**Background**

We build feed axes for a large maker of machine tools, which renegotiates our prices every year. Some axes drive heavy tables and rolls, and a light rotor makes them hard to tune. We need a 500 W AC servo motor with high rotor inertia, driven directly from a 200 V class drive. It is a middle-priced product, so its cost should lie in parts that several suppliers can make. The maker has a general machine shop, casting, moulding, pressing, winding and electronics assembly, with outside suppliers for extrusions, heat treatment, coating, cutting and catalogue parts.

**Goals**

- 2.38 Nm rated and 6 Nm peak torque; 2,000 rpm rated and 3,000 rpm at most.
- Rotor inertia of about 14 kg cm².
- Position feedback of 10,000 counts a turn over the drive's five-wire link (5 V, RS-485).
- At the shaft end, 490 N across it, 35 mm from the mounting face, and 196 N along it. Bearing life of 20,000 h at 2,000 rpm.
- Volume of 6,000 a year.

**Constraints**

- Mounting: 130 mm square face, 110 h7 pilot 6 mm high, and four M8 screws on a 145 mm circle, driven from the motor's side.
- Shaft end: 22 h6, reaching 70 mm from the mounting face, with a key 8 mm wide.
- Existing cables: MIL-DTL-5015 size 20 receptacles, four pins for power and 17 for signals, both pointing up.
- At most 170 mm behind the mounting face and 130 mm above the shaft's axis; elsewhere within the 130 mm square.
- At most 6 kg.
- IP65, with oil splash at the shaft.
- Air up to 40 °C, with no fan.
- The encoder can be replaced without opening the motor.
- Nothing need hold the shaft with the power off.

# The design

## What the shaft has to do

Rated power is 2.38 Nm × 209.4 rad/s = 498 W. At 6 Nm and 14 kg cm² the bare rotor accelerates at 4,300 rad/s², so the heavy pieces on the shaft get keys as well as a tight fit.

The 490 N acts 50 mm ahead of the front bearing's middle. With the bearings 80 mm apart, the front one carries 490 × 130/80 = 796 N and the rear one 306 N.

## Finding room for inertia, encoder and plugs

| Question | Chosen | Alternative | Why it loses |
|---|---|---|---|
| Extra inertia | Steel disc 110 × 9 beside the winding | Longer rotor | Cores and magnets give 3 kg cm² in 33 mm; 10 more needs about 110 mm, and the motor then ends some 250 mm behind the face |
| Encoder | Own bearings, flexible mount | Disc straight on the motor shaft | 0.02 mm off centre at a 17.5 mm radius is 1.8 counts, and the optical gap must be set on each motor |
| Housing | Extruded frame, two cast brackets | One cast pot | At 1.5° draft, 86 mm of bore tapers 2.3 mm a side, all to be turned away |
| Power plug | On a hollow pedestal | Straight on the frame | Its solder cups reach 12 mm down, into the stator |

The disc gives 10.2 kg cm² (½ × 0.67 kg × 55² mm², plus its hub), the cores 2.0, the magnets 1.0 and the shaft 0.6: 13.8 in all. It runs 1.5 mm behind the front bearing, 2 mm ahead of the winding's insulator and 4 mm inside the frame.

## Torque from 30 mm of iron

Twelve teeth and eight poles allow short coils, one to a tooth. Each has 60 turns of 0.75 mm wire; four in series make a phase, in star. With 0.9 T in the gap:

1.5 × √2 × 480 conductors × 0.866 × 0.966 × 0.9 T × 0.030 m × 0.032 m = 0.74 Nm/A.

Rated torque takes 3.2 A rms and peak torque 8.1 A rms, which is 11.5 A at the crest. The phase plug is rated at 8.5 A, which the peak exceeds if the gap holds less than 0.86 T; the field must be measured before release. Back-EMF between lines is 89 V at 2,000 rpm and 134 V at 3,000 rpm, which leaves a 200 V drive room to push current.

Two rows of magnets stand 7.5° apart, half the 15° cogging period, so the main cogging of one row opposes the other's. The two cores are alike: turned back to back on one key, they give the skew. The magnets sit between ribs, bonded and wrapped in glass tape. The gap is 0.7 mm to the magnets and 0.5 mm to the tape.

Hot copper loss is 3 × 3.2² × 0.95 Ω × 1.4 = 41 W. It leaves through the stack, shrunk 0.2 mm into the frame, then through the fins and the flange. The winding wire and slot liners are class F.

## Holding the shaft

A 6205 stands at the front and a 6204 at the rear. The rear one locates the shaft, close to the encoder: a plate and three M3 screws clamp its outer ring, a shoulder and a circlip its inner ring. The front one slides in a steel liner under a 150 N wave washer, which exceeds its friction of 796 × 0.15 = 119 N.

- Front life: (14,000/796)³ × 10⁶/(60 × 2,000) = 45,000 h.
- Rear life, with 196 N and the preload along it, equivalent load 0.56 × 306 + 1.71 × 346 = 763 N: (12,700/763)³ × 10⁶/(60 × 2,000) = 38,000 h.
- Shaft bending at the front seat's relief, 24.4 mm across: 22.8 Nm/1,426 mm³ = 16 MPa. A notch factor of 3 makes it 48 MPa, against about 250 MPa for C45 in rotating bending.
- Output key at 6 Nm: 545 N on 3 × 41 mm = 4.4 MPa.
- Frame joint: the rear reaction makes 306 N × 81.5 mm = 25 Nm, or 25/(2 × 0.061) = 205 N on each of two M5 screws when the load acts sideways.

There is no reducer and, as nothing need hold the shaft, no brake.

## A glass disc half a millimetre from its sensor

The disc has 2,500 lines, and both edges of two signals give 10,000 counts. It turns on two 6801 bearings in a small housing, whose bearing floor and sensor posts are cut in one set-up. A flat sheet with eight thin straps ties the housing to the rear bracket. It yields to shaft run-out but resists turning, and its slots trim the zero by 4° each way. A tongue on the hub meets a flat on the shaft in line with the keyways, so the commutation signals follow the poles.

## Pieces, materials and processes

| Pieces | Material | Process and what it asks |
|---|---|---|
| Front bracket | A356 | Gravity die, for its 12 mm solid corners; 2° draft, turned both sides |
| Rear bracket, encoder cap, pedestal, encoder housing | A380 | Pressure die-cast; thin walls, drafted hollows, machined faces |
| Frame | 6063-T6 | Extruded, so fins and corner notches run its full length; bored, milled |
| Shaft, inertia disc | C45 | Turned, seats ground |
| Output key | C45 | Sawn, flanks ground |
| Liner, bearing spacer | S235 | Turned from tube, ground |
| Rotor cores | Sintered steel | Pressed with ribs and lip; bore ground |
| Laminations | M400-50A | Progressive die |
| Bearing retainer; spring plate | DC01; 301 | Stamped |
| Insulators, holder ring | PBT-GF30, V0 grade for the insulators | Moulded, flat parting |
| Encoder hub | Brass | Turned, tongue milled |
| Three boards | FR4 | Etched |
| Flat gaskets | NBR | Die-cut |

Bearings, oil seal, O-rings, magnets, code disc, LED, sensor, connectors and screws are bought, most of them catalogue sizes.

## Keeping water out and earth connected

A spring-loaded lip seal runs on a 24 mm land. Each bracket's spigot has an O-ring squeezed by a quarter, and flat gaskets close the cap, pedestal and receptacles. The pedestal's bare metal lands pass inside its gasket into an unpainted pocket of the frame, which sets the squeeze and carries the earth.

Three phase leads run from the power receptacle, with a fold of slack in the pedestal, to a latching plug on the winding's board. The earth lead ends at a lug in the same pocket. Five signal wires loop behind the encoder, so the cap comes off before its plug is pulled.

## Assembly and service

1. Wind the stator, solder its board, and drop it into the heated frame.
2. Clamp the rear bearing in its bracket on the bench, then fit the bracket.
3. Bring the rotor in from the front, since the disc is wider than the 65.4 mm stator bore. Fit the circlip through the rear hole.
4. Fit the front bracket, oil seal and key.
5. Fit the pedestal and power leads, then encoder and cap.

To change the encoder, remove the cap, pull the signal plug, and undo one M4 bolt and two M3 screws.

## Check against the brief

- Torque and speed: to be tested on a drive; the calculation takes 0.9 T in the gap and no saturation at peak current.
- Inertia: met, 13.8 kg cm².
- Counts: met, 10,000; the link is to be tested with the drive.
- Shaft loads and life: met on fatigue, 38,000 h at the worse of the two shaft bearings against 20,000 h; grease life to be tested.
- Mounting, shaft end and receptacles: met, with a 110 h7 × 6 pilot, 9 mm holes on 145 mm, a 22 h6 × 70 end with an 8 mm key, and size 20 shells of 4 and 17 pins. Notched corners clear the M8 screws: the frame stays 9.1 mm from their axes, and a cap head needs 6.5.
- Space: met, 151 of 170 mm behind the face and 117.5 of 130 mm above the axis; elsewhere the 130 mm flange is the widest piece.
- Mass: met, 5.3 of 6 kg.
- IP65 and temperature in 40 °C air: to be tested. Iron loss must first be added to the 41 W, and the phase plug, good to 105 °C, sets a lower limit than class F.
- Encoder replacement: met; both brackets stay on.
- Cost at 6,000 a year: not costed. Quotes must show how much lies in parts with several suppliers; the photodiode array is one maker's series.

Weak spots still open:

- An outward pull above the 150 N preload shifts the shaft by the rear bearing's internal play, and the brief's 196 N is above it. Either the washer must exceed 196 N, with the rear life reworked, or the buyer must confirm that the load only pushes inward.
- Bearing rings may be 0.12 mm narrow, and two of them cut the 0.5 mm optical gap to 0.26 mm before preload and solder take their share. The spacer must be ground to 3 mm plus the measured shortfall.
- The cap and receptacle gaskets have no hard stop, so screw torque sets their squeeze and has yet to be specified. The top of the cap's connector block lies 37.5 mm above the nearest screws and needs its own leak test; if it fails, two more screws must go beside the block.
- There is no temperature sensor; overload protection rests with the drive, which the buyer has yet to confirm.

design.py (build123d, millimetres) builds the pieces and their assembly, and ends with product, the parts list, where each made piece names the folder of its shop programs. Its other words: bodies: what moves as one, the first standing still; joins: how the copies of a body hold; joints: a tree, each at 0 in the pose drawn; flexible: thin and springy; cables: drawn only; order: each copy with the way it comes from, and how far; show: about six seconds of the product at work; stands: false if it is held, hung or bolted down; mounted: what a wall, door or bench holds; in_place: wound, tied or threaded where it sits; carries: the load of its use; yearly: how many are made in a year; spec: the ratings, loads, sizes and flows of such a product; drives: what moves each axis; tools: tool points with their payload. Part 1 of 3:

FILE: design.py
"""AC servo motor, 500 W, 200 V, high inertia, with a 130 mm flange.

The shaft points along +x, the flange face is x = 0, and the motor lies on the flange's lower edge.
Round pieces are built about their own z, with their y upward in the product.
"""
import functools
import math

from build123d import *


# ---- Making
DRAFT = 1.5  # outer walls of the die castings
CORE_DRAFT, PIN_DRAFT = 3, 2.5  # their shallow hollows, and their core pins and bosses
MOULD_DRAFT = 0.6  # the plastic pieces
STOCK, FACE_STOCK = 0.6, 0.4  # left on a casting where it is machined, and where it is only faced for a gasket
LEAD_IN = 0.5  # chamfer at bores, spigots and shoulders
EDGE_BREAK = 0.3  # chamfer on the flange's cut edges, which a hand meets
PITCH = {2: 0.4, 2.5: 0.45, 3: 0.5, 4: 0.7, 5: 0.8}  # ISO 261 coarse threads
CLEAR = {2: 2.4, 2.5: 2.9, 3: 3.4, 4: 4.5, 5: 5.5}  # ISO 273 medium clearance holes
DRILL_POINT = 140

# ---- Front bracket: flange with a 110 h7 pilot and four holes for M8 on PCD 145
FLANGE, FLANGE_D, FLANGE_T, FLANGE_PAD = 130, 165, 12, 1.5
PAD_RELIEF_W = 49  # the pad is round between its four corner lands, and leaves a slit on each side
AXIS_Z = FLANGE / 2
PILOT_D, PILOT_H, PILOT_PLAY = 110, 6, 0.02  # turned to the middle of h7
MOUNT_PCD, MOUNT_D = 145, 9
RECESS_D, RECESS_X = 102, -2
SEAL_BOSS_D, SEAL_BOSS_X = 44, 3.5
RIB_W, RIB_X = 4, 2
TIE_Y, TIE_Z = 30.5, 58.5  # the M5 screws that hold the brackets to the frame
TIE_BORE_D, TIE_BORE_DEPTH = 9.5, 6
TIE_LENGTH, TIE_DEPTH = 20, 15
DOWEL_D, DOWEL_LENGTH, DOWEL_DEPTH, DOWEL_PLAY, DOWEL_AT = 3, 8, 5.5, 0.3, (36.5, -53.5)  # clocks each bracket
DOWEL_PRESS = 0.02  # in the hole that keeps it
SPIGOT_H, SPIGOT_WALL, SPIGOT_PLAY = 5.5, 4, 0.06
CORD, GROOVE_W, GROOVE_DEPTH, GROOVE_AT = 2, 2.7, 1.5, 0.8  # O-ring in each spigot, squeezed by a quarter
FUNNEL, FUNNEL_L = 0.7, 1.2  # 30 degree lead-in for it at each end of the frame
# The flange's corners are solid and too thick for a pressure die, so this bracket is poured in a gravity die, with the sections that this asks
FRONT_WALL, FRONT_RIB_W, FRONT_DRAFT, FRONT_STOCK = 4.5, 4, 2, 1

# ---- Oil seal (DIN 3760) and bearings (ISO 15); x is the face toward the shaft's tip
SEAL_BORE, SEAL_D, SEAL_W, SEAL_X = 24, 35, 7, 3
SEAL_STOP_D, SEAL_PRESS = 30, 0.2
FRONT_BEARING, FRONT_BEARING_X = (25, 52, 15), -7.5  # 6205, slides in its liner
REAR_BEARING, REAR_BEARING_X = (20, 47, 14), -88  # 6204, locates the shaft
ENCODER_BEARING = (12, 21, 5)  # 6801
WAVE_D, WAVE_BORE, WAVE_T, WAVE_H = 51, 42, 0.6, 2  # wave washer as fitted
LINER_D, LINER_PRESS, LINER_PLAY = 56, 0.09, 0.02  # its bore is ground after it is pressed in
LINER_H = WAVE_H + FRONT_BEARING[2]
LINER_X = FRONT_BEARING_X + WAVE_H
RETAINER_D, RETAINER_BORE, RETAINER_T, RETAINER_PCD = 63, 41, 3, 55
RETAINER_ANGLES = (90, 210, 330)
RETAINER_GAP, RETAINER_SCREW_DEPTH = 0.3, 8  # the plate bears on the ring alone

# ---- Frame
FRAME_X, FRAME_END = -FLANGE_T - FLANGE_PAD, -100
FRAME_L = FRAME_X - FRAME_END
FRAME_W, TUBE_D = 129, 127  # over the fins; the tube under them and its flat panels
NOTCH, EDGE_R = 41.5, 1  # the corners are notched for the mounting bolts
PANEL_W = 34
FIN_T, FIN_PITCH, FINS = 2, 6.5, 4
CHANNEL_W = 7.5  # beside the lower panel
FLUTE_D, FLUTE_PITCH, TOP_FLUTE, WALL_FLUTE = 1.6, 2.8, 35.7, 51
REED_D, REED_DEPTH, REED_PITCH, FIRST_REED, REEDS, TOP_REED = 1.4, 0.3, 2, 50.5, 6, 31
EXTRUDED_BORE, REAR_BORE = 115, 117
SET_SCREW_X = -66
LEAD_SLOT_X, LEAD_SLOT_L, LEAD_SLOT_W, LEAD_SLOT_R = -88, 18, 8.2, 2.1  # under the pedestal, for the phase plug
EARTH_X, BARE_DEPTH = -73, 0.3  # the earth lug and the pedestal stand in a pocket that is masked from the paint
BARE_Z = FRAME_W / 2 - BARE_DEPTH

# ---- Rear bracket
REAR_T, REAR_NOTCH, REAR_NOTCH_R, REAR_CORNER_R, REAR_EDGE_R = 6, 42, 8, 2.5, 1.5
REAR_X = FRAME_END - REAR_T
WALL, INNER_RIB_W, REAR_HOLE_D, REAR_BOSS_D, LUG_D = 3.5, 2.5, 38, 55, 7.5
POST_PCD, POST_D, POST_H, POST_DEPTH = 63, 7, 4, 6  # two posts for the encoder's spring plate
CAP_PILOT_H, CAP_PILOT_T, CAP_PILOT_PLAY = 2.5, 2, 0.4
CAP_DOWEL, CAP_DOWEL_DEPTH = (24, -35.5), 3  # the cap seats only one way round

GASKET_SHEET, GASKET_T = 1, 0.8  # under the cap and the receptacles: the screws squeeze them, whatever the sheet's thickness
FOOT_SHEET, FOOT_GASKET_T = 1.5, 1.15  # under the pedestal, whose lands stop it: 12 to 32% on a sheet within 0.2

# ---- Encoder cap
CAP_X, CAP_END = REAR_X - GASKET_T, -150
CAP_L = CAP_X - CAP_END
CAP_D, CAP_EDGE_R, CAP_DRAFT = 79.8, 2.5, 1
CAP_BORE, CAP_WALL = 74, 2.5
FOOT, FOOT_ARM, FOOT_D, FOOT_T = 80.5, 57.5, 82, 5
CAP_SCREW_Y, CAP_SCREW_Z = 35.5, 24
CAP_SCREW_LENGTH, CAP_SCREW_DEPTH = 12, 7.5
BLOCK_W, BLOCK_TOP, BLOCK_STEP = 39, 61.5, 0.4
BLOCK_ROOM_W, BLOCK_NECK_W, BLOCK_RAIL, BLOCK_ROOF = 34, 22, 52.5, 58  # inside the block

# ---- Receptacles: MIL-DTL-5015 shell size 20, thread 1 1/4-18 UNEF
POWER_X, SIGNAL_X, POWER_TOP = -75, -131, 117.5
SHELL_H, BASE, BASE_T, BASE_R, BASE_HOLES = 21, 38, 2.2, 3.5, 29.4
THREAD_D, THREAD_PITCH, THREAD_DEPTH, THREAD_RINGS = 31.75, 25.4 / 18, 0.8, 11
NECK_D, NECK_H, MOUTH_D, POWER_PIN_TIP, SIGNAL_PIN_TIP = 29.5, 4, 27, 17.5, 14
TAIL_D, TAIL_L, INSERT_D, INSERT_TOP, CUP_END = 28.6, 8, 24, 6.5, -12
COLLAR, COLLAR_H = 0.5, 2  # holds each pin in the insert, and the insert in the shell
POWER_PIN_D, POWER_PIN_PITCH, SIGNAL_PIN_D, SIGNAL_RINGS = 2.4, 8, 1.6, ((8.8, 12), (4.2, 5))
GASKET, TAIL_HOLE_D, GASKET_HOLE_D = 40, 30.5, 3.2
POWER_SCREW_LENGTH, POWER_SCREW_DEPTH, SIGNAL_SCREW_LENGTH = 10, 7.5, 8

# ---- Pedestal under the power receptacle
PEDESTAL_Z = FRAME_W / 2 + FOOT_GASKET_T
PEDESTAL_H = POWER_TOP - SHELL_H - GASKET_T - PEDESTAL_Z
PEDESTAL_W, PEDESTAL_NOSE, PEDESTAL_TOE, PEDESTAL_BROW, PEDESTAL_R = 39, 27.5, 5, 3, 2
PEDESTAL_WALL, PEDESTAL_BOSS_D, PEDESTAL_DRAFT = 2.5, 8, 2
SHUT_OFF = 4  # lean of the ears' posts, along whose flanks the die's two cores shut on each other
LAND_W, LAND_NOSE, LAND_R, LAND_PLAY = 34, 24.5, 2, 0.2  # bare feet inside the gasket, which carry the earth
LAND_H = PEDESTAL_Z - BARE_Z
EAR_X, EAR_Y, EAR_W, EAR_T, EAR_SPOT_D = -2, 9.7, 9.5, 3.5, 8.5  # two M4 screws, driven through the top, hold it on the frame
TOE_CORE_X, TOE_CORE_W, TOE_CORE_DEPTH, TOE_CORE_WALL = 19.5, 4.6, 14, 1  # a slot from the foot cores out the toe ahead of each front screw
PIP_AT, PIP_D, PIP_H, PIP_PLAY = 14.2, 2.5, 2.3, 0.1  # two milled pins locate it on the frame

# ---- Stator: 12 teeth of 60 turns each, in star
STATOR_X = -59  # the middle of the stack
STATOR_D, STATOR_BORE, STATOR_SHRINK = 118, 65.4, 0.2  # shrunk in at 170 C; 0.09 is left at 100 C, and 0.04 on the loosest pair
SHEET_T, SHEETS, TEETH = 0.5, 60, 12
STACK = SHEET_T * SHEETS
TOOTH_W, SHOE, SHOE_SLOPE, YOKE, SLOT_MOUTH = 9.5, 35.5, 35, 52, 3
WELD_NOTCH_W, WELD_NOTCH_DEPTH = 4.1, 1  # holds the weld seam; one takes the set screw
PAPER_T, PAPER_BEND = 0.25, 0.3  # slot liner
SKIRT_T, SKIRT_PLAY, SKIRT_L = 1.1, 0.05, 4  # the insulator's skirts lap inside the liner by this creepage length
INSULATOR_D, INSULATOR_BORE, END_PLATE_T = 113.6, 66.4, 1.5
CHEEK_H, CHEEK_T, OUTER_CHEEK_H, OUTER_CHEEK_W = 9, 1.6, 7.3, 15
NEEDLE_GAP, COIL_BUILD, WIRE_D = 3.2, 5.6, 0.75  # between two coils; the wire fills 62% of a coil's section
TERMINAL_R, TERMINAL_ANGLE, TERMINAL_D, TERMINAL_L, TERMINAL_PRESS = 54, 12, 1.2, 11, 0.05  # two pins for each coil
TERMINAL_BOSS_D, TERMINAL_BOSS_H, TERMINAL_FLOOR = 3.8, 5, 1
RING_D, RING_BORE, BOARD_T, TERMINAL_HOLE_D = 113, 70, 1.6, 1.6  # connection board, its copper 3 mm or more from all earthed metal
RING_SCREW_R, RING_SCREW_ANGLES, RING_BOSS_D, RING_PILOT_D, RING_PILOT_DEPTH = 53.7, (60, 120, 240, 300), 5.6, 1.75, 6
RING_X = STATOR_X - STACK / 2 - CHEEK_H
# Phase socket on that board: Molex Micro-Fit 3.0 of five ways, of which 1, 3 and 5 are fitted; lengths run from its pins to its mouth
PHASE_Y, PHASE_PITCH, PHASE_HOLE_D, PHASE_PEG, PHASE_PEG_D = 47, 6, 1, (3.85, 4.32), 3
PHASE_SOCKET_W, PHASE_SOCKET_H, PHASE_BACK, PHASE_MOUTH = 18.65, 4.4, -1, 8.9
PHASE_PLUG_W, PHASE_NOSE, PHASE_PLUG_END, PHASE_LATCH_H = 15.85, 2.6, 16.6, 7

# ---- Rotor: 8 poles in two rows
POLES, ROTOR_D, MAGNET_T, MAGNET_EDGE, MAGNET_ARC, SKEW = 8, 64, 3.5, 1.2, 41.6, 7.5
CORE_D = ROTOR_D - 2 * MAGNET_T
CORE_RIB_W, CORE_RIB_H, CORE_LIP, MAGNET_PLAY = 1.5, 0.8, 1.5, 0.1  # ribs and an end lip make a seat for each magnet
CORE_L = STACK / 2 + MAGNET_PLAY + CORE_LIP
WRAP_T, BALANCE_D, BALANCE_PCD = 0.2, 6, 45
DISC_D, DISC_T, DISC_HUB_D, DISC_L, DISC_X = 110, 9, 48, 15, -24  # inertia disc
SEAT_D, SEAT_PRESS, BEARING_PRESS = 30, 0.04, 0.01

# ---- Shaft: end 22 h6 with a parallel key 8 x 7 (ISO 773)
SHAFT_D, SHAFT_TIP, SHAFT_STEP, SHAFT_PLAY = 22, 70, 7, 0.01  # ground to lie within h6
KEY_W, KEY_H, KEY_L, KEY_EDGE_R = 8, 7, 41, 0.3
KEYWAY_W, KEYWAY_DEPTH = 7.96, 4  # P9
KEY_GROUND = 7.97  # within h9: it sits tight, and its M3 screw still jacks it out
CENTRE_D, CENTRE_CONE_D, CENTRE_DEPTH = 2, 4.25, 5  # DIN 332 A
REAR_CENTRE_D = 5.3  # 60 degree centre at the mouth of the encoder bolt's thread, on which the shaft is ground
REAR_CENTRE_DEPTH = REAR_CENTRE_D / 2 / math.tan(math.radians(30))
DISC_KEY_L, CORE_KEY_L, HUB_KEYWAY_DEPTH = 14, 28, 3.3
COLLAR_D, SHOULDER_D, STUB_SHOULDER_D, STUB_D, STUB_PLAY = 34, 26, 14, 8, 0.02
JOURNAL_END, STUB_X, SHAFT_END, BOLT_DEPTH = -105.5, -110, -122, 10
FLAT_Y, FLAT_L, TONGUE_L, TONGUE_PLAY = 4.3, 2.5, 2, 0.05  # a flat in line with the keys clocks the encoder's hub by its tongue
CIRCLIP_D, CIRCLIP_T, CIRCLIP_GROOVE_W = 19, 1.2, 1.3  # DIN 471 for 20
RELIEF_W, RELIEF_DEPTH = 2, 0.3  # run-out for the grinding wheel
CIRCLIP_X = REAR_BEARING_X - REAR_BEARING[2]
DISC_KEY_X = DISC_X - DISC_L / 2

# ---- Encoder: heights run rearward from the front of its housing
SPRING_T, SPRING_FRAME, STRAP_W, STRAP_END, SPRING_CORE, SPRING_HOLE_D = 0.3, 47.5, 1.2, 19, 36, 17
SPRING_EYE, SPRING_TAB_W, SPRING_TAB_END, ZERO_ARC = 6.4, 11, 35.3, 8
ENCODER_FOOT_D, ENCODER_FOOT_H = 6, 0.8  # two feet keep the housing clear of the spring plate
SPRING_X = REAR_X - POST_H
ENCODER_X = SPRING_X - SPRING_T - ENCODER_FOOT_H
ENCODER_D, ENCODER_PAD_D, ENCODER_PAD, ENCODER_DECK = 56, 28, 3, 6
ENCODER_BOSS_D, ENCODER_LIP_D, ENCODER_LIP, ENCODER_STEP = 26, 18, 1.5, 1.5
SPACER_D, SPACER_BORE, SPACER_L = 20.9, 18.8, 3  # between the outer rings only
ENCODER_TOP = ENCODER_LIP + 2 * ENCODER_BEARING[2] + SPACER_L
PILLAR_PCD, PILLAR_D, PILLAR_TOP, PILLAR_DEPTH = 47, 5, 16, 7
HUB_SHOULDER_D, HUB_FLANGE_D, HUB_FLANGE, HUB_TOP, HUB_BORE_DEPTH = 14, 22, 15.3, 20, 13
HUB_NOSE_D, HUB_MOUTH_D = 11.4, 8.6
CODE_D, CODE_T, CODE_Z, TRACK_R = 39, 1, 16.8, 17.5  # glass disc with 2,500 lines of 0.044 pitch, chromed toward the array
BOND, CODE_PLAY = 0.03, 0.2  # play of the bonded seats, and room to centre the disc
ARRAY_W, ARRAY_H, OPTICAL_GAP = 5, 0.9, 0.5  # with both bearings at their full width; narrower rings, preload and solder take up part of the gap
DETECTOR_T, DETECTOR_W, DETECTOR_FROM, DETECTOR_R = 1, 26, 13.8, 25.9
DETECTOR_Z = CODE_Z - OPTICAL_GAP - ARRAY_H - DETECTOR_T
DETECTOR_POST_X, DETECTOR_POST_W, DETECTOR_WEB_W, DETECTOR_SCREW_Y, DETECTOR_SCREW_DEPTH = 10.3, 4.8, 3.5, -20.8, 5
DETECTOR_DOWEL_Y, DETECTOR_DOWEL_D, DETECTOR_DOWEL_L, DETECTOR_DOWEL_PLAY = -16.5, 2.5, 6, 0.05
HEADER_PINS, HEADER_PITCH, HEADER_Y, HEADER_HOLE_D = 8, 1.27, -23.5, 0.65
HOLDER_T, HOLDER_FOOT, HOLDER_PARTING, HOLDER_TOP = 1.5, 5, 21.5, 24.5
BRIDGE_W, BRIDGE_T, LED_SEAT_D, LED_TIP = 3, 2, 7.6, 18.3
LED_D, LED_FLANGE_D, LED_FLANGE_T, LED_H, LED_PITCH, LED_HOLE_D = 4.7, 5.4, 0.3, 5.5, 2.54, 0.7  # TO-18 can with a lens
LED_Z = LED_TIP + LED_H
MAIN_HOLE_D, SOCKET_Y, SOCKET_PINS, SOCKET_PITCH, SOCKET_HOLE_D = 10, 18, 5, 2, 0.75  # JST PH

# ---- Labels, left blank
FILM_T = 0.1
WARNING_X, WARNING_SIDE = -38.5, 19
RATING_X, RATING_W, RATING_ARC = -134, 25, (147, 225)
CAUTION_X, CAUTION_W, CAUTION_ARC = -131.5, 14, (235, 291)


def polar(r, angle):
    return r * math.cos(math.radians(angle)), r * math.sin(math.radians(angle))


def lean(height, angle=DRAFT):
    """How far a drafted wall moves over that height."""
    return height * math.tan(math.radians(angle))


def corners(x, y):
    return [(x, y), (-x, y), (-x, -y), (x, -y)]


def outline(points, plane=Plane.XY):
    """A closed sketch through (u, v) corners; a third number rounds that corner."""
    with BuildSketch() as sketch:
        Polygon(*[p[:2] for p in points], align=None)
        for u, v, r in (p for p in points if len(p) > 2):
            fillet(sketch.vertices().sort_by_distance((u, v, 0))[0], r)
    return plane * sketch.sketch


def half_section(points):
    """A sketch of (radius, z) corners, to revolve about z."""
    return outline(points, Plane.XZ)


def discs(places, d, z=0.0):
    with BuildSketch(Plane.XY.offset(z)) as sketch:
        with Locations(*places):
            Circle(d / 2)
    return sketch.sketch


def tube_section(d, bore, z0, z1, outer=LEAD_IN, inner=LEAD_IN):
    """Half section of a ring with its four edges chamfered."""
    a, b = bore / 2, d / 2
    return half_section([(a + inner, z0), (b - outer, z0), (b, z0 + outer), (b, z1 - outer),
                         (b - outer, z1), (a + inner, z1), (a, z1 - inner), (a, z0 + inner)])


def drill_depth(d, thread):
    """Depth of the full diameter under a blind thread."""
    return thread + 2 * PITCH[d]


@functools.cache
def blind_hole(d, depth, tapped=False):
    """A drilled hole from z = 0 down; a tapped one is at its major diameter for that depth."""
    core = d - PITCH[d] if tapped else d
    end = drill_depth(d, depth) if tapped else depth
    wall = [(d / 2, -depth), (core / 2, -depth), (core / 2, -end)] if tapped else [(d / 2, -depth)]
    with BuildPart() as hole:
        revolve(half_section([(0, 0), (d / 2, 0), *wall, (0, -end - lean(core / 2, 90 - DRILL_POINT / 2))]), Axis.Z)
    return hole.part


def facing(places, z, up=1):
    """Places on a face at height z that looks along +z or -z."""
    return [Location((x, y, z), (0 if up > 0 else 180, 0, 0)) for x, y in places]


TIES = corners(TIE_Y, TIE_Z)
MOUNTS = [polar(MOUNT_PCD / 2, 45 + 90 * k) for k in range(4)]
BASE_SCREWS = corners(BASE_HOLES / 2, BASE_HOLES / 2)
PIPS = corners(PIP_AT, PIP_AT)[::2]
EARS = [(EAR_X, EAR_Y), (EAR_X, -EAR_Y)]
CAP_SCREWS = corners(CAP_SCREW_Y, CAP_SCREW_Z)
RETAINER_SCREWS = [polar(RETAINER_PCD / 2, a) for a in RETAINER_ANGLES]
POSTS = [(POST_PCD / 2, 0), (-POST_PCD / 2, 0)]
REAR_DOWEL = (-DOWEL_AT[0], DOWEL_AT[1])  # on the frame, where the rear bracket's hole comes to lie
SPRING_SCREWS = [(0, SPRING_FRAME / 2), (0, -SPRING_FRAME / 2)]
PILLARS = [polar(PILLAR_PCD / 2, 45 + 90 * k) for k in range(4)]
DETECTOR_SCREWS, DETECTOR_DOWELS = ([(DETECTOR_POST_X, y), (-DETECTOR_POST_X, y)] for y in (DETECTOR_SCREW_Y, DETECTOR_DOWEL_Y))
BALANCE_HOLES = [polar(BALANCE_PCD / 2, 360 / POLES * (k + 0.5)) for k in range(POLES)]
HEADER_HOLES = [((k - (HEADER_PINS - 1) / 2) * HEADER_PITCH, HEADER_Y) for k in range(HEADER_PINS)]
SOCKET_HOLES = [((k - (SOCKET_PINS - 1) / 2) * SOCKET_PITCH, SOCKET_Y) for k in range(SOCKET_PINS)]
LED_HOLES = [(LED_PITCH / 2, -TRACK_R), (-LED_PITCH / 2, -TRACK_R)]
TOOTH_ANGLES = [360 / TEETH * k for k in range(TEETH)]
TERMINALS = [polar(TERMINAL_R, a + side * TERMINAL_ANGLE) for a in TOOTH_ANGLES for side in (-1, 1)]
RING_SCREWS = [polar(RING_SCREW_R, a) for a in RING_SCREW_ANGLES]
PHASE_PADS = [(k * PHASE_PITCH, PHASE_Y) for k in (-1, 0, 1)]  # U, V, W
PHASE_PEGS = [(side * PHASE_PEG[0], PHASE_Y + PHASE_PEG[1]) for side in (-1, 1)]
POWER_PINS = corners(POWER_PIN_PITCH / 2, POWER_PIN_PITCH / 2)
SIGNAL_PINS = [polar(r, 180 - 360 / n * (k + 0.5)) for r, n in SIGNAL_RINGS for k in range(n)]


# ======== Brackets and frame

def spigot_profile(bore, root, way):
    """Turned outline of a spigot from its tip to its root, with the O-ring's groove."""
    r = (bore - SPIGOT_PLAY) / 2
    floor = bore / 2 - GROOVE_DEPTH
    steps = [(r - LEAD_IN, SPIGOT_H), (r, SPIGOT_H - LEAD_IN), (r, GROOVE_AT + GROOVE_W), (floor, GROOVE_AT + GROOVE_W),
             (floor, GROOVE_AT), (r, GROOVE_AT), (r, 0)]
    return [(radius, root + way * h) for radius, h in steps]


def cored_hole(d, z0, z1, draft):
    """Half section of a core pin that is d across at z0 and narrows toward z1."""
    return half_section([(0, z0), (d / 2, z0), (d / 2 - lean(abs(z1 - z0), draft), z1), (0, z1)])


@functools.cache
def core_pin(d, z0, z1, draft=PIN_DRAFT):
    with BuildPart() as pin:
        revolve(cored_hole(d, z0, z1, draft), Axis.Z)
    return pin.part


def rib_section(angle, start, w, root, top, crown, blend):
    """Section of a radial rib where it starts: drafted, with a round crown, and blended into the web at its root."""
    plane = Plane(origin=(*polar(start, angle), 0), x_dir=(*polar(1, angle + 90), 0), z_dir=(*polar(1, angle), 0))
    foot, inward = w / 2 + lean(abs(top - root), 2 * CORE_DRAFT), math.copysign(1, root - top)
    half = [(foot + blend, root + inward), (foot + blend, root + 0.1 * inward), (foot, root + 0.1 * inward, blend), (w / 2, top, crown)]
    return outline(half + [(-p[0], *p[1:]) for p in reversed(half)], plane)


FRONT_WEB_X = RECESS_X - FRONT_WALL  # the back of the front bracket's web
FRONT_BOSS_X = LINER_X - LINER_H
FRONT_PARTING = 0.2  # in the stock on the flange face
FRONT_SPLIT_X = LINER_X - FRONT_STOCK  # where the two cores of the shaft's bore meet


@functools.cache
def front_casting():
    """The front bracket as it leaves its die, which parts at the flange face."""
    back, tip, end = FRAME_X - FRONT_STOCK, FRAME_X - SPIGOT_H - FRONT_STOCK, FRONT_BOSS_X - FRONT_STOCK
    spigot, room = STATOR_D / 2 + FRONT_STOCK, STATOR_D / 2 - SPIGOT_WALL
    seal, liner, boss = SEAL_D / 2 - FRONT_STOCK, LINER_D / 2 - FRONT_STOCK, LINER_D / 2 + 3.5
    with BuildPart() as casting:
        with BuildSketch(Plane.XY.offset(FRONT_PARTING)) as flange:
            Rectangle(FLANGE, FLANGE)
            Circle(FLANGE_D / 2, mode=Mode.INTERSECT)
        extrude(flange.sketch, amount=back - FRONT_PARTING, taper=FRONT_DRAFT)
        extrude(flange.sketch, amount=FRONT_STOCK - FRONT_PARTING, taper=FRONT_DRAFT)
        # The pad behind the flange follows the frame's notches
        notch = outline([(NOTCH, NOTCH, REAR_NOTCH_R), (FLANGE, NOTCH), (FLANGE, FLANGE), (NOTCH, FLANGE)], Plane.XY.offset(back))
        for k in range(4):
            extrude(Rot(0, 0, 90 * k) * notch, amount=-FLANGE_T - back, taper=2 * CORE_DRAFT, mode=Mode.SUBTRACT)
        with BuildPart(mode=Mode.PRIVATE) as reliefs:
            for w, h in ((PAD_RELIEF_W, 2 * FLANGE), (2 * FLANGE, PAD_RELIEF_W)):
                extrude(outline(corners(w / 2, h / 2), Plane.XY.offset(back)), amount=-FLANGE_T - back, taper=2 * CORE_DRAFT)
            add(core_pin(FLANGE, -FLANGE_T, back, 2 * CORE_DRAFT), mode=Mode.SUBTRACT)
        add(reliefs.part, mode=Mode.SUBTRACT)
        # Pilot, web, seal boss, bearing boss and spigot
        Cylinder(PILOT_D / 2 + 2, FLANGE, mode=Mode.SUBTRACT)
        revolve(half_section([
            (seal, SEAL_BOSS_X), (SEAL_BOSS_D / 2, SEAL_BOSS_X, 1.5), (SEAL_BOSS_D / 2 + 1, RECESS_X, 2),
            (RECESS_D / 2 - 0.8, RECESS_X, 2), (RECESS_D / 2, PILOT_H, 0.8), (PILOT_D / 2 + FRONT_STOCK, PILOT_H),
            (PILOT_D / 2 + FRONT_STOCK + lean(PILOT_H, CORE_DRAFT), FRONT_STOCK, 0.8), (spigot + 1, FRONT_STOCK),
            (spigot + lean(SPIGOT_H + 1, CORE_DRAFT), back + 1), (spigot, tip),
            (room, tip), (room - lean(FRONT_WEB_X - tip, CORE_DRAFT), FRONT_WEB_X, 2),
            (boss + lean(FRONT_WEB_X - end, CORE_DRAFT), FRONT_WEB_X, 1.5), (boss, end), (liner, end),
            (liner - lean(LINER_H, FRONT_DRAFT), FRONT_SPLIT_X, 0.8), (SEAL_STOP_D / 2 - FRONT_STOCK, FRONT_SPLIT_X),
            (SEAL_STOP_D / 2 - FRONT_STOCK + 0.2, SEAL_X - SEAL_W + FRONT_STOCK), (seal - lean(SEAL_W, CORE_DRAFT), SEAL_X - SEAL_W + FRONT_STOCK, 0.8)]), Axis.Z)
        # Four ribs in the recess
        for a in range(0, 360, 90):
            extrude(rib_section(a + 45, SEAL_BOSS_D / 2 - 2, RIB_W, RECESS_X, RIB_X, 1.5, 1.5), amount=(RECESS_D - SEAL_BOSS_D) / 2 + 3, dir=(*polar(1, a + 45), 0))
            extrude(rib_section(a, boss - 1, FRONT_RIB_W, FRONT_WEB_X, FRAME_X, 1, 1.5), amount=room - boss + 2, dir=(*polar(1, a), 0))
    return casting.part


def make_front_bracket():
    far, pilot = FLANGE, (PILOT_D - PILOT_PLAY) / 2
    with BuildPart() as bracket:
        add(front_casting())
        # Flange face and pilot
        revolve(half_section([(pilot - LEAD_IN, PILOT_H), (pilot, PILOT_H - LEAD_IN), (pilot, 0), (far, 0), (far, PILOT_H)]), Axis.Z, mode=Mode.SUBTRACT)
        # Seats of the seal and the liner
        revolve(half_section([
            (0, SEAL_BOSS_X), (SEAL_D / 2 + LEAD_IN, SEAL_BOSS_X), (SEAL_D / 2, SEAL_X), (SEAL_D / 2, SEAL_X - SEAL_W),
            (SEAL_STOP_D / 2, SEAL_X - SEAL_W), (SEAL_STOP_D / 2, LINER_X), (LINER_D / 2, LINER_X), (LINER_D / 2, FRONT_BOSS_X + LEAD_IN),
            (LINER_D / 2 + LEAD_IN, FRONT_BOSS_X), (DISC_D / 2, FRONT_BOSS_X), (DISC_D / 2, FRAME_X - SPIGOT_H),
            *spigot_profile(STATOR_D, FRAME_X, -1), (far, FRAME_X), (far, -far), (0, -far)]), Axis.Z, mode=Mode.SUBTRACT)
        with Locations(*MOUNTS):
            Hole(MOUNT_D / 2)
        with Locations(*TIES):
            CounterBoreHole(CLEAR[5] / 2, TIE_BORE_D / 2, TIE_BORE_DEPTH)
        # The flange face's rim and the mouths of its holes are broken
        flange_face = bracket.faces().filter_by(Plane.XY).filter_by_position(Axis.Z, -EDGE_BREAK, EDGE_BREAK)[0]
        chamfer(flange_face.outer_wire().edges(), EDGE_BREAK)
        for places, d in ((facing(MOUNTS, 0) + facing(MOUNTS, -FLANGE_T, -1), MOUNT_D), (facing(TIES, 0), TIE_BORE_D)):
            with Locations(*places):
                CounterSinkHole(d / 2, d / 2 + EDGE_BREAK, 2 * EDGE_BREAK, 90)
        with Locations(*facing([DOWEL_AT], FRAME_X, -1)):
            add(blind_hole(DOWEL_D + DOWEL_PLAY, DOWEL_LENGTH / 2), mode=Mode.SUBTRACT)
    return bracket.part


def make_bearing_liner():
    """Steel seat in which the front bearing slides."""
    with BuildPart() as liner:
        revolve(tube_section(LINER_D + LINER_PRESS, FRONT_BEARING[1] + LINER_PLAY, -LINER_H, 0), Axis.Z)
    return liner.part


@functools.cache
def frame_section():
    """The extruded section, without its bore."""
    half, panel = FRAME_W / 2, TUBE_D / 2
    with BuildSketch() as section:
        RectangleRounded(2 * NOTCH, FRAME_W, EDGE_R)
        with Locations((0, -half)):
            Rectangle(PANEL_W + 2 * CHANNEL_W, 2 * CHANNEL_W, mode=Mode.SUBTRACT)
        Circle(panel - 0.1)
        RectangleRounded(TUBE_D, PANEL_W, EDGE_R / 2)
        RectangleRounded(PANEL_W, TUBE_D, EDGE_R / 2)
        for k in range(FINS):
            height = NOTCH - FIN_T / 2 - k * FIN_PITCH
            with Locations((0, height), (0, -height)):
                SlotOverall(FRAME_W, FIN_T)
        flutes = [p for k in range(2) for p in corners(TOP_FLUTE + k * FLUTE_PITCH, half)]
        flutes += [p for k in range(4) for p in corners(NOTCH, WALL_FLUTE + k * FLUTE_PITCH)]
        with Locations(*flutes):
            Circle(FLUTE_D / 2, mode=Mode.SUBTRACT)
        out = REED_D / 2 - REED_DEPTH
        reeds = [p for k in range(REEDS) for p in corners(FIRST_REED + k * REED_PITCH, NOTCH + out)]
        with Locations(*reeds, (TOP_REED, half + out), (-TOP_REED, half + out)):
            Circle(REED_D / 2, mode=Mode.SUBTRACT)
    return section.sketch


def on_frame(x):
    """Height in the frame, whose rear end is z = 0, of a place along the product."""
    return x - FRAME_END


FRAME_SHOULDER = on_frame(STATOR_X - STACK / 2)


def land_outline(more=0.0, plane=Plane.XY):
    """The plan of the pedestal's lands, grown by that much."""
    w, nose, r = LAND_W / 2 + more, LAND_NOSE + more, LAND_R + more
    return outline([(nose, w, r), (-w, w, r), (-w, -w, r), (nose, -w, r)], plane)


def make_frame():
    top = Plane(origin=(0, BARE_Z, on_frame(POWER_X)), x_dir=(0, 0, 1), z_dir=(0, 1, 0))
    side = Plane(origin=(-TUBE_D / 2, 0, 0), x_dir=(0, -1, 0), z_dir=(-1, 0, 0))
    with BuildPart() as frame:
        extrude(frame_section(), amount=FRAME_L)
        # The stator's seat ends at a shoulder
        revolve(half_section([
            (0, 0), (REAR_BORE / 2 + FUNNEL, 0), (REAR_BORE / 2, FUNNEL_L), (REAR_BORE / 2, FRAME_SHOULDER), (STATOR_D / 2, FRAME_SHOULDER),
            (STATOR_D / 2, FRAME_L - FUNNEL_L), (STATOR_D / 2 + FUNNEL, FRAME_L), (0, FRAME_L)]), Axis.Z, mode=Mode.SUBTRACT)
        with Locations(*facing(TIES, FRAME_L), *facing(TIES, 0, -1)):
            add(blind_hole(5, TIE_DEPTH, True), mode=Mode.SUBTRACT)
        with Locations(*facing([DOWEL_AT], FRAME_L), *facing([REAR_DOWEL], 0, -1)):
            add(blind_hole(DOWEL_D - DOWEL_PRESS, DOWEL_DEPTH), mode=Mode.SUBTRACT)
        # Inside the pedestal's gasket: the bare pocket, the plug's slot, the three M4 threads and the pips' holes
        extrude(land_outline(LAND_PLAY, top), amount=2 * BARE_DEPTH, mode=Mode.SUBTRACT)
        with BuildSketch(top):
            with Locations((LEAD_SLOT_X - POWER_X, 0)):
                RectangleRounded(LEAD_SLOT_W, LEAD_SLOT_L, LEAD_SLOT_R)
            with Locations((EARTH_X - POWER_X, 0), *EARS):
                Circle(4 / 2)
        extrude(amount=-FRAME_W / 4, mode=Mode.SUBTRACT)
        with Locations(*[top.location * Pos(*p) for p in PIPS]):
            add(blind_hole(PIP_D, PIP_H + LEAD_IN), mode=Mode.SUBTRACT)
        # The stator's set screw
        with BuildSketch(side):
            with Locations((0, on_frame(SET_SCREW_X))):
                Circle(4 / 2)
        extrude(amount=-FRAME_W / 4, mode=Mode.SUBTRACT)
    return frame.part


# The rear bracket's z runs rearward from the frame's end
REAR_WEB = REAR_T - WALL
REAR_SEAT = FRAME_END - REAR_BEARING_X + REAR_BEARING[2]
REAR_BOSS_END = REAR_SEAT - REAR_BEARING[2] + RETAINER_GAP
CAP_PILOT_R = (CAP_BORE - CAP_PILOT_PLAY) / 2
CAP_PILOT = [(CAP_PILOT_R - LEAD_IN, REAR_T + CAP_PILOT_H), (CAP_PILOT_R, REAR_T + CAP_PILOT_H - LEAD_IN), (CAP_PILOT_R, REAR_T)]


@functools.cache
def rear_casting():
    """The rear bracket as it leaves the die, which parts at the joint face."""
    tip, end = -SPIGOT_H - STOCK, REAR_BOSS_END - STOCK
    spigot, room = REAR_BORE / 2 + STOCK, REAR_BORE / 2 - SPIGOT_WALL
    seat, pilot, back = REAR_BEARING[1] / 2 - STOCK, CAP_PILOT_R + FACE_STOCK, REAR_T + FACE_STOCK
    a, b = REAR_NOTCH, FLANGE / 2 - lean(FLANGE_T)
    quarter = [(b, a, REAR_CORNER_R), (a, a, REAR_NOTCH_R), (a, b, REAR_CORNER_R)]
    plate = [(u * c - v * s, u * s + v * c, r) for c, s in ((1, 0), (0, 1), (-1, 0), (0, -1)) for u, v, r in quarter]
    with BuildPart() as casting:
        extrude(outline(plate, Plane.XY.offset(-STOCK)), amount=back + STOCK, taper=DRAFT)
        fillet(casting.faces().sort_by(Axis.Z)[-1].edges(), REAR_EDGE_R)
        # Web, spigot, bearing boss and the cap's pilot
        Cylinder(room + 1, FLANGE, mode=Mode.SUBTRACT)
        revolve(half_section([
            (REAR_HOLE_D / 2, REAR_T), (CAP_PILOT_R - CAP_PILOT_T - 0.3, REAR_T, 0.6), (CAP_PILOT_R - CAP_PILOT_T, REAR_T + CAP_PILOT_H),
            (pilot - 0.2, REAR_T + CAP_PILOT_H), (pilot, back), (spigot, back), (spigot + lean(SPIGOT_H), 0), (spigot, tip),
            (room, tip), (room - lean(REAR_WEB - tip, CORE_DRAFT), REAR_WEB, 2), (REAR_BOSS_D / 2 + lean(REAR_WEB - end), REAR_WEB, 1),
            (REAR_BOSS_D / 2, end), (seat, end), (seat - lean(REAR_BEARING[2]), REAR_SEAT - STOCK, 0.8),
            (REAR_HOLE_D / 2 - lean(REAR_T - REAR_SEAT + STOCK, CORE_DRAFT), REAR_SEAT - STOCK)]), Axis.Z)
        # Lugs for the retainer's screws, bosses for the cap's screws and dowel, and the encoder's posts
        extrude(discs(RETAINER_SCREWS, LUG_D, end), amount=REAR_WEB - end + 0.5, taper=-DRAFT)
        extrude(discs(CAP_SCREWS, LUG_D + 1, REAR_WEB + 0.5), amount=-CAP_SCREW_DEPTH - 0.5, taper=CORE_DRAFT)
        extrude(discs([CAP_DOWEL, *POSTS], LUG_D + 1, REAR_WEB + 0.5), amount=-DOWEL_LENGTH / 2 - 0.5, taper=CORE_DRAFT)
        extrude(discs(POSTS, POST_D + 0.5, REAR_T), amount=POST_H + STOCK, taper=CORE_DRAFT)
        # A rib from the bearing boss past each cap screw
        for u, v in CAP_SCREWS:
            rib = rib_section(math.degrees(math.atan2(v, u)), REAR_BOSS_D / 2 - 1, INNER_RIB_W, REAR_WEB, -3, 1, 1)
            extrude(rib, amount=room - REAR_BOSS_D / 2 + 2, dir=Vector(u, v).normalized())
        with Locations(*TIES):
            add(core_pin(CLEAR[5] - 0.7, back, -STOCK), mode=Mode.SUBTRACT)
    return casting.part


def make_rear_bracket():
    far, seat = FLANGE, REAR_BEARING[1] / 2
    with BuildPart() as bracket:
        add(rear_casting())
        # Bearing seat, spigot and joint face
        revolve(half_section([
            (0, REAR_SEAT), (seat, REAR_SEAT), (seat, REAR_BOSS_END + LEAD_IN), (seat + LEAD_IN, REAR_BOSS_END),
            (CAP_BORE / 2, REAR_BOSS_END), (CAP_BORE / 2, -SPIGOT_H), *spigot_profile(REAR_BORE, 0, -1), (far, 0), (far, -far), (0, -far)]), Axis.Z, mode=Mode.SUBTRACT)
        # The back is faced for the cap's gasket, with the pilot and the posts
        revolve(half_section([(0, far), (0, REAR_T + POST_H), (CAP_PILOT[0][0], REAR_T + POST_H), *CAP_PILOT, (far, REAR_T), (far, far)]), Axis.Z, mode=Mode.SUBTRACT)
        with Locations(*TIES):
            Hole(CLEAR[5] / 2)
        with Locations(*facing(RETAINER_SCREWS, REAR_BOSS_END, -1)):
            add(blind_hole(3, RETAINER_SCREW_DEPTH, True), mode=Mode.SUBTRACT)
        with Locations(*facing(CAP_SCREWS, REAR_T)):
            add(blind_hole(3, CAP_SCREW_DEPTH, True), mode=Mode.SUBTRACT)
        with Locations(*facing([CAP_DOWEL], REAR_T)):
            add(blind_hole(DOWEL_D - DOWEL_PRESS, DOWEL_DEPTH), mode=Mode.SUBTRACT)
        with Locations(*facing(POSTS, REAR_T + POST_H)):
            add(blind_hole(3, POST_DEPTH, True), mode=Mode.SUBTRACT)
        with Locations(*facing([DOWEL_AT], 0, -1)):
            add(blind_hole(DOWEL_D + DOWEL_PLAY, DOWEL_LENGTH / 2), mode=Mode.SUBTRACT)
    return bracket.part


def make_bearing_retainer():
    """Clamps the rear bearing's outer ring."""
    with BuildPart() as plate:
        with BuildSketch():
            Circle(RETAINER_D / 2)
            Circle(RETAINER_BORE / 2, mode=Mode.SUBTRACT)
        extrude(amount=RETAINER_T)
        with Locations(*RETAINER_SCREWS):
            Hole(CLEAR[3] / 2)
    return plate.part


# ======== Cap, pedestal and gaskets

BLOCK_L = CAP_L - BLOCK_STEP
SIGNAL_Z = CAP_X - SIGNAL_X  # the receptacle's place on the cap, whose z runs rearward
BLOCK_SCREW_DEPTH, TAIL_HOLE_DEPTH = 6, 11


def cap_room(z=0.0):
    """The hollow of the connector block, z behind the cap's mouth."""
    room, neck, rail, roof = (size - lean(z) for size in (BLOCK_ROOM_W / 2, BLOCK_NECK_W / 2, BLOCK_RAIL, BLOCK_ROOF))
    half = [(room, CAP_BORE / 4), (room, rail, 2), (neck, rail, 1.5), (neck, roof, 2)]
    return outline(half + [(-p[0], *p[1:]) for p in reversed(half)], Plane.XY.offset(z))


@functools.cache
def cap_casting():
    """The encoder cap as it leaves the die, which parts at its mouth."""
    with BuildPart() as casting:
        revolve(half_section([(0, 0), (CAP_D / 2, 0), (CAP_D / 2 - lean(CAP_L, CAP_DRAFT), CAP_L, CAP_EDGE_R), (0, CAP_L)]), Axis.Z)
        # Notched square foot
        for w, h in ((FOOT, FOOT_ARM), (FOOT_ARM, FOOT)):
            extrude(outline([(*p, 1) for p in corners(w / 2, h / 2)]), amount=FOOT_T, taper=DRAFT)
        extrude(discs([(0, 0)], FOOT_D), amount=FOOT_T, taper=4 * CORE_DRAFT)
        # Connector block
        w, top = BLOCK_W / 2 + lean(BLOCK_L / 2, CAP_DRAFT), BLOCK_TOP + 0.3 + lean(BLOCK_L, CAP_DRAFT)
        with BuildPart(mode=Mode.PRIVATE) as block:
            extrude(outline([(-w, 0), (w, 0), (w, top), (-w, top)]), amount=BLOCK_L, taper=CAP_DRAFT)
            fillet(block.faces().sort_by(Axis.Z)[-1].edges().sort_by(SortBy.LENGTH)[-2:], 2)
        add(block.part)
        # Hollow
        depth = CAP_L - CAP_WALL
        revolve(half_section([(0, 0), (CAP_BORE / 2, 0), (CAP_BORE / 2 - lean(depth), depth, 1.5), (0, depth)]), Axis.Z, mode=Mode.SUBTRACT)
        loft([cap_room(), cap_room(BLOCK_L - CAP_WALL)], ruled=True, mode=Mode.SUBTRACT)
        extrude(casting.faces().sort_by(Axis.Z)[0], amount=FACE_STOCK)
    return casting.part


def make_encoder_cap():
    seat = Plane(origin=(0, BLOCK_TOP, SIGNAL_Z), x_dir=(-1, 0, 0), z_dir=(0, 1, 0))
    with BuildPart() as cap:
        add(cap_casting())
        split(bisect_by=seat, keep=Keep.BOTTOM)
        split(bisect_by=Plane.XY, keep=Keep.TOP)
        with BuildSketch(seat):
            Circle(TAIL_HOLE_D / 2)
        extrude(amount=-TAIL_HOLE_DEPTH, mode=Mode.SUBTRACT)
        with Locations(*[seat.location * Pos(*p) for p in BASE_SCREWS]):
            add(blind_hole(3, BLOCK_SCREW_DEPTH, True), mode=Mode.SUBTRACT)
        with Locations(*CAP_SCREWS):
            Hole(CLEAR[3] / 2)
        with Locations(*facing([CAP_DOWEL], 0, -1)):
            add(blind_hole(DOWEL_D + DOWEL_PLAY, CAP_DOWEL_DEPTH), mode=Mode.SUBTRACT)
    return cap.part


PEDESTAL_ROOF = PEDESTAL_H - PEDESTAL_WALL


def pedestal_outline(z, nose, inset=0.0):
    """The pedestal's plan at height z; its front lies at nose."""
    w, r = PEDESTAL_W / 2 + lean(PEDESTAL_H - z, CAP_DRAFT) - inset, PEDESTAL_R
    return outline([(nose - inset, w, r), (-w, w, r), (-w, -w, r), (nose - inset, -w, r)], Plane.XY.offset(z))


def pedestal_sections(wall=0.0):
    """Upright toe, sloping front and upright brow; with a wall, the room inside, which has more draft."""
    top = PEDESTAL_ROOF if wall else PEDESTAL_H + FACE_STOCK
    rows = [(-FACE_STOCK, PEDESTAL_NOSE), (PEDESTAL_TOE, PEDESTAL_NOSE - lean(PEDESTAL_TOE, CORE_DRAFT)),
            (PEDESTAL_H - PEDESTAL_BROW - wall, PEDESTAL_W / 2 + lean(PEDESTAL_BROW, CORE_DRAFT)), (top, PEDESTAL_W / 2)]
    return [pedestal_outline(z, nose, wall and wall + lean(z - PEDESTAL_H / 2, CAP_DRAFT)) for z, nose in rows]


PEDESTAL_BOTTOM = -LAND_H - FACE_STOCK
EAR_TOP = EAR_T - LAND_H


@functools.cache
def pedestal_posts():
    """From the roof to the lands: a post in each corner, and one on each side whose foot is an ear. They reach out through the walls."""
    roof, reach, height = Plane.XY.offset(PEDESTAL_ROOF), PEDESTAL_NOSE, PEDESTAL_ROOF - PEDESTAL_BOTTOM
    ear = EAR_W / 2 + lean(height, SHUT_OFF)
    with BuildPart() as posts:
        for u, v in BASE_SCREWS:
            middle = Vector(u + math.copysign(reach / 2, u), v + math.copysign(reach / 2, v))
            boss = [(middle.X + x, middle.Y + y, PEDESTAL_BOSS_D / 2 - 0.5) for x, y in corners(*[(reach + PEDESTAL_BOSS_D) / 2] * 2)]
            extrude(outline(boss, roof), amount=-height, taper=PEDESTAL_DRAFT)
        for u, v in EARS:
            side = [(u + x, v + math.copysign(reach / 2, v) + y, ear - 1) for x, y in corners(ear, ear + reach / 2)]
            extrude(outline(side, roof), amount=-height, taper=SHUT_OFF)
    return posts.part


@functools.cache
def pedestal_casting():
    """The pedestal as it leaves the die, which parts at its foot."""
    with BuildPart() as casting:
        loft(pedestal_sections(), ruled=True)
        # Hollow, lands and pips
        with BuildPart(mode=Mode.PRIVATE) as room:
            loft(pedestal_sections(PEDESTAL_WALL), ruled=True)
            add(pedestal_posts(), mode=Mode.SUBTRACT)
        add(room.part, mode=Mode.SUBTRACT)
        with BuildPart(mode=Mode.PRIVATE) as lands:
            extrude(land_outline(FACE_STOCK, Plane.XY.offset(-FACE_STOCK)), amount=-LAND_H, taper=2 * CORE_DRAFT)
            add(pedestal_posts(), mode=Mode.INTERSECT)
        add(lands.part)
        extrude(discs(PIPS, PIP_D + STOCK, PEDESTAL_BOTTOM), amount=FACE_STOCK - PIP_H, taper=2 * CORE_DRAFT)
        # The core for the receptacle's tail goes on down to the ears
        add(core_pin(TAIL_HOLE_D, PEDESTAL_H + FACE_STOCK, EAR_TOP + FACE_STOCK, PEDESTAL_DRAFT), mode=Mode.SUBTRACT)
        with BuildSketch(Plane.XY.offset(PEDESTAL_BOTTOM)):
            with Locations((TOE_CORE_X, 0)):
                SlotOverall(LAND_W - 2 * TOE_CORE_WALL, TOE_CORE_W, rotation=90)
        extrude(amount=TOE_CORE_DEPTH - PEDESTAL_BOTTOM, taper=PIN_DRAFT, mode=Mode.SUBTRACT)
    return casting.part


def make_pedestal():
    reach = 4 * PEDESTAL_NOSE
    with BuildPart() as pedestal:
        add(pedestal_casting())
        split(bisect_by=Plane.XY.offset(PEDESTAL_H), keep=Keep.BOTTOM)
        # The gasket's seat, and the lands round the pips
        for z, kept in ((0, land_outline()), (-LAND_H, discs(PIPS, PIP_D - PIP_PLAY))):
            with BuildSketch(Plane.XY.offset(z)):
                Rectangle(reach, reach)
                add(kept, mode=Mode.SUBTRACT)
            extrude(amount=-reach, mode=Mode.SUBTRACT)
        with Locations(*facing(EARS, EAR_TOP + FACE_STOCK)):
            CounterBoreHole(CLEAR[4] / 2, EAR_SPOT_D / 2, FACE_STOCK, 2 * EAR_T)
        with Locations(*facing(BASE_SCREWS, PEDESTAL_H)):
            add(blind_hole(3, POWER_SCREW_DEPTH, True), mode=Mode.SUBTRACT)
    return pedestal.part

def make_receptacle_gasket():
    with BuildPart() as gasket:
        with BuildSketch():
            RectangleRounded(GASKET, GASKET, 1)
            Circle(TAIL_HOLE_D / 2, mode=Mode.SUBTRACT)
            add(discs(BASE_SCREWS, GASKET_HOLE_D), mode=Mode.SUBTRACT)
        extrude(amount=GASKET_SHEET)
    return gasket.part


def make_pedestal_gasket():
    with BuildPart() as gasket:
        with BuildSketch():
            add(pedestal_outline(0, PEDESTAL_NOSE, -0.6))
            add(land_outline(LAND_PLAY), mode=Mode.SUBTRACT)
        extrude(amount=FOOT_SHEET)
    return gasket.part


def make_cap_gasket():
    with BuildPart() as gasket:
        with BuildSketch():
            RectangleRounded(FOOT, FOOT_ARM, 1)
            RectangleRounded(FOOT_ARM, FOOT, 1)
            Circle(FOOT_D / 2)
            with Locations((0, BLOCK_TOP / 2)):
                RectangleRounded(BLOCK_ROOM_W + 6.4, BLOCK_TOP, 1)
            Circle(CAP_BORE / 2, mode=Mode.SUBTRACT)
            add(cap_room(), mode=Mode.SUBTRACT)
            add(discs([*CAP_SCREWS, CAP_DOWEL], CLEAR[3]), mode=Mode.SUBTRACT)
        extrude(amount=GASKET_SHEET)
    return gasket.part


# ======== Stator

HALF_SLOT = math.tan(math.pi / TEETH)


def about_slot(side):
    """Corners beside the tooth on +x, turned so that their slot lies on +x, and mirrored on its far side."""
    c, s = polar(1, -180 / TEETH)
    near = [(u * c - v * s, u * s + v * c) for u, v in side]
    return near + [(side[-1][0] / math.cos(math.pi / TEETH), 0)] + [(u, -v) for u, v in reversed(near)]


def beside_slot(r, gap):
    """How far a wall lies from the tooth's middle, r from the axis, if it leaves that gap to the next tooth's."""
    return r * HALF_SLOT - gap / 2 / math.cos(math.pi / TEETH)


def slot_wall(inset=0.0, slope=SHOE_SLOPE):
    """Shoe, flank and yoke of one slot, that far off the iron, from one edge of its mouth round to the other."""
    t, flank = lean(1, slope), TOOTH_W / 2 + inset
    root = SHOE + inset * (math.hypot(1, t) - t)
    tip = (root + t * (flank - beside_slot(0, SLOT_MOUTH))) / (1 + t * HALF_SLOT)
    return about_slot([(tip, beside_slot(tip, SLOT_MOUTH)), (root, flank), (YOKE - inset, flank)])


def slot_corners(inset=0.0, slope=SHOE_SLOPE):
    """One slot about +x, with its mouth run out into the bore."""
    out = STATOR_BORE / 2 - 2
    return [(out, -SLOT_MOUTH / 2), *slot_wall(inset, slope), (out, SLOT_MOUTH / 2)]


def make_stator_lamination():
    with BuildPart() as sheet:
        with BuildSketch():
            Circle((STATOR_D + STATOR_SHRINK) / 2)
            Circle(STATOR_BORE / 2, mode=Mode.SUBTRACT)
            with PolarLocations(0, TEETH, 180 / TEETH):
                Polygon(*slot_corners(), align=None, mode=Mode.SUBTRACT)
            with PolarLocations(STATOR_D / 2, TEETH // 2):
                RectangleRounded(2 * WELD_NOTCH_DEPTH, WELD_NOTCH_W, 0.25, mode=Mode.SUBTRACT)
        extrude(amount=SHEET_T)
    return sheet.part


def make_slot_liner():
    """Insulating film from the roll, which the inserting machine cuts, creases and pushes in. It lines the whole slot, from end to end of the stack."""
    outer, inner = slot_wall(), slot_wall(PAPER_T)
    for end, fold in ((0, 1), (-1, -2)):  # both edges are cut square, at the mouth
        along = (Vector(outer[fold]) - Vector(outer[end])).normalized()
        outer[end] = tuple(Vector(outer[end]) + along * (Vector(inner[end]) - Vector(outer[end])).dot(along))[:2]
    sides = [[wall[0], *[(*p, r) for p in wall[1:-1]], wall[-1]] for wall, r in ((outer, PAPER_BEND + PAPER_T), (inner, PAPER_BEND))]
    with BuildPart() as liner:
        extrude(outline(sides[0] + sides[1][::-1]), amount=STACK)
    return liner.part


SKIRT_INSET = PAPER_T + SKIRT_PLAY
COIL_INSET = SKIRT_INSET + SKIRT_T  # from the iron to the copper
COIL_FROM, COIL_TO, COIL_CORE = SHOE + COIL_INSET, YOKE - COIL_INSET, TOOTH_W / 2 + COIL_INSET


def make_insulator():
    """The coil former for one end of the stack (z = 0). At the rear it carries the terminal pins and the board."""
    slant, shoe = lean(END_PLATE_T, MOULD_DRAFT), beside_slot(COIL_FROM - CHEEK_T, SLOT_MOUTH) - 0.1
    with BuildPart(mode=Mode.PRIVATE) as window:
        extrude(outline(slot_corners(COIL_INSET, 0)), amount=END_PLATE_T, taper=-MOULD_DRAFT)
    with BuildPart(mode=Mode.PRIVATE) as skirt:
        extrude(outline(slot_wall(SKIRT_INSET) + slot_wall(COIL_INSET)[::-1]), amount=-SKIRT_L, taper=MOULD_DRAFT)
    # What is taken off a tooth's two edges, so that the wire bends over a radius
    with BuildPart(mode=Mode.PRIVATE) as crown:
        with BuildSketch(Plane.YZ.offset(COIL_FROM - slant)):
            Rectangle(2 * COIL_CORE + 1, 2 * END_PLATE_T, align=(Align.CENTER, Align.MIN))
            add(outline([(COIL_CORE + slant, -END_PLATE_T), (COIL_CORE - slant, END_PLATE_T, 1),
                         (slant - COIL_CORE, END_PLATE_T, 1), (-COIL_CORE - slant, -END_PLATE_T)]), mode=Mode.SUBTRACT)
        extrude(amount=COIL_TO - COIL_FROM + 2 * slant)
    with BuildPart(mode=Mode.PRIVATE) as cheeks:
        for r, half, h in ((COIL_FROM - CHEEK_T - slant, shoe, CHEEK_H), (COIL_TO + slant, OUTER_CHEEK_W / 2, OUTER_CHEEK_H)):
            cheek = [(r + CHEEK_T / 2 + u, v, 0.5) for u, v in corners(CHEEK_T / 2, half)]
            extrude(outline(cheek, Plane.XY.offset(END_PLATE_T)), amount=h - END_PLATE_T, taper=MOULD_DRAFT)
    with BuildPart() as former:
        revolve(half_section([(INSULATOR_BORE / 2, 0), (INSULATOR_D / 2, 0), (INSULATOR_D / 2 - slant, END_PLATE_T), (INSULATOR_BORE / 2 + slant, END_PLATE_T)]), Axis.Z)
        with PolarLocations(0, TEETH, 180 / TEETH):
            add(window.part, mode=Mode.SUBTRACT)
            add(skirt.part)
        with PolarLocations(0, TEETH):
            add(crown.part, mode=Mode.SUBTRACT)
            add(cheeks.part)
        for places, d, h in ((TERMINALS, TERMINAL_BOSS_D, TERMINAL_BOSS_H), (RING_SCREWS, RING_BOSS_D, CHEEK_H)):
            extrude(discs(places, d, END_PLATE_T), amount=h - END_PLATE_T, taper=MOULD_DRAFT)
        extrude(discs(TERMINALS, TERMINAL_D - TERMINAL_PRESS, TERMINAL_FLOOR), amount=TERMINAL_BOSS_H, mode=Mode.SUBTRACT)
        extrude(discs(RING_SCREWS, RING_PILOT_D, CHEEK_H), amount=-RING_PILOT_DEPTH, mode=Mode.SUBTRACT)
    return former.part


def make_coil():
    """Sixty turns on one tooth, with each end wrapped round its terminal pin."""
    w, h, level = COIL_CORE, STACK / 2 + END_PLATE_T, -STACK / 2 - TERMINAL_BOSS_H - 0.1
    with BuildPart() as coil:
        ends = []
        for r in (COIL_FROM, COIL_TO):
            build = min(beside_slot(r, NEEDLE_GAP) - w, COIL_BUILD)
            ends.append(outline([(*p, build + 1) for p in corners(w + build, h + build)], Plane.YZ.offset(r)))
        loft(ends, ruled=True)
        extrude(outline([(*p, 0.8) for p in corners(w, h)], Plane.YZ), amount=YOKE, both=True, mode=Mode.SUBTRACT)
        for u, v in TERMINALS[:2]:
            pin, start = Vector(u, v, level - 0.7), Vector(COIL_TO - 3, math.copysign(w, v), level - 0.7)
            with BuildSketch(Plane(origin=start, z_dir=pin - start)):
                Circle(WIRE_D / 2)
            extrude(amount=(pin - start).length)
        extrude(discs(TERMINALS[:2], TERMINAL_D + 2 * WIRE_D, level), amount=-3 * WIRE_D)
        extrude(discs(TERMINALS[:2], TERMINAL_D, level), amount=-3 * WIRE_D, mode=Mode.SUBTRACT)
    return coil.part


def make_connection_board():
    """Joins four coils in series for each phase, and the phases in star."""
    with BuildPart() as board:
        with BuildSketch():
            Circle(RING_D / 2)
            Circle(RING_BORE / 2, mode=Mode.SUBTRACT)
            for places, d in ((TERMINALS, TERMINAL_HOLE_D), (RING_SCREWS, CLEAR[2]), (PHASE_PADS, PHASE_HOLE_D), (PHASE_PEGS, PHASE_PEG_D)):
                add(discs(places, d), mode=Mode.SUBTRACT)
        extrude(amount=BOARD_T)
    return board.part


def block(w, y0, y1, z0, z1, mode=Mode.ADD):
    """Adds a box, centred in x, to the part that is being built."""
    extrude(outline([(w / 2, y0), (w / 2, y1), (-w / 2, y1), (-w / 2, y0)], Plane.XY.offset(z0)), amount=z1 - z0, mode=mode)


def make_phase_socket():
    """Side-entry header on the board (z = 0); its mouth looks along +y, at the frame's slot."""
    with BuildPart() as socket:
        block(PHASE_SOCKET_W, PHASE_BACK, PHASE_MOUTH, 0, PHASE_SOCKET_H)
        block(PHASE_PLUG_W - 0.8, PHASE_NOSE, PHASE_MOUTH, 0.8, PHASE_SOCKET_H - 0.8, Mode.SUBTRACT)
        block(1.4, PHASE_MOUTH - 2.5, PHASE_MOUTH, PHASE_SOCKET_H, PHASE_SOCKET_H + 1.2)
        for places, d in ((PHASE_PADS, PHASE_HOLE_D - 0.3), (PHASE_PEGS, PHASE_PEG_D - 0.1)):
            extrude(discs([(u, v - PHASE_Y) for u, v in places], d), amount=-BOARD_T - 1.2)
    return socket.part


def make_phase_plug():
    """Its latch passes over the header's ramp, which also keys it. The hook is left out."""
    with BuildPart() as plug:
        block(PHASE_PLUG_W - 0.9, PHASE_NOSE, PHASE_MOUTH, 0.85, PHASE_SOCKET_H - 0.85)
        block(PHASE_PLUG_W, PHASE_MOUTH, PHASE_PLUG_END, 0.2, PHASE_SOCKET_H - 0.2)
        block(4, PHASE_MOUTH + 2, PHASE_MOUTH + 3.5, PHASE_SOCKET_H - 0.2, PHASE_LATCH_H)
        block(4, PHASE_MOUTH - 4, PHASE_PLUG_END, PHASE_LATCH_H - 1.2, PHASE_LATCH_H)
    return plug.part
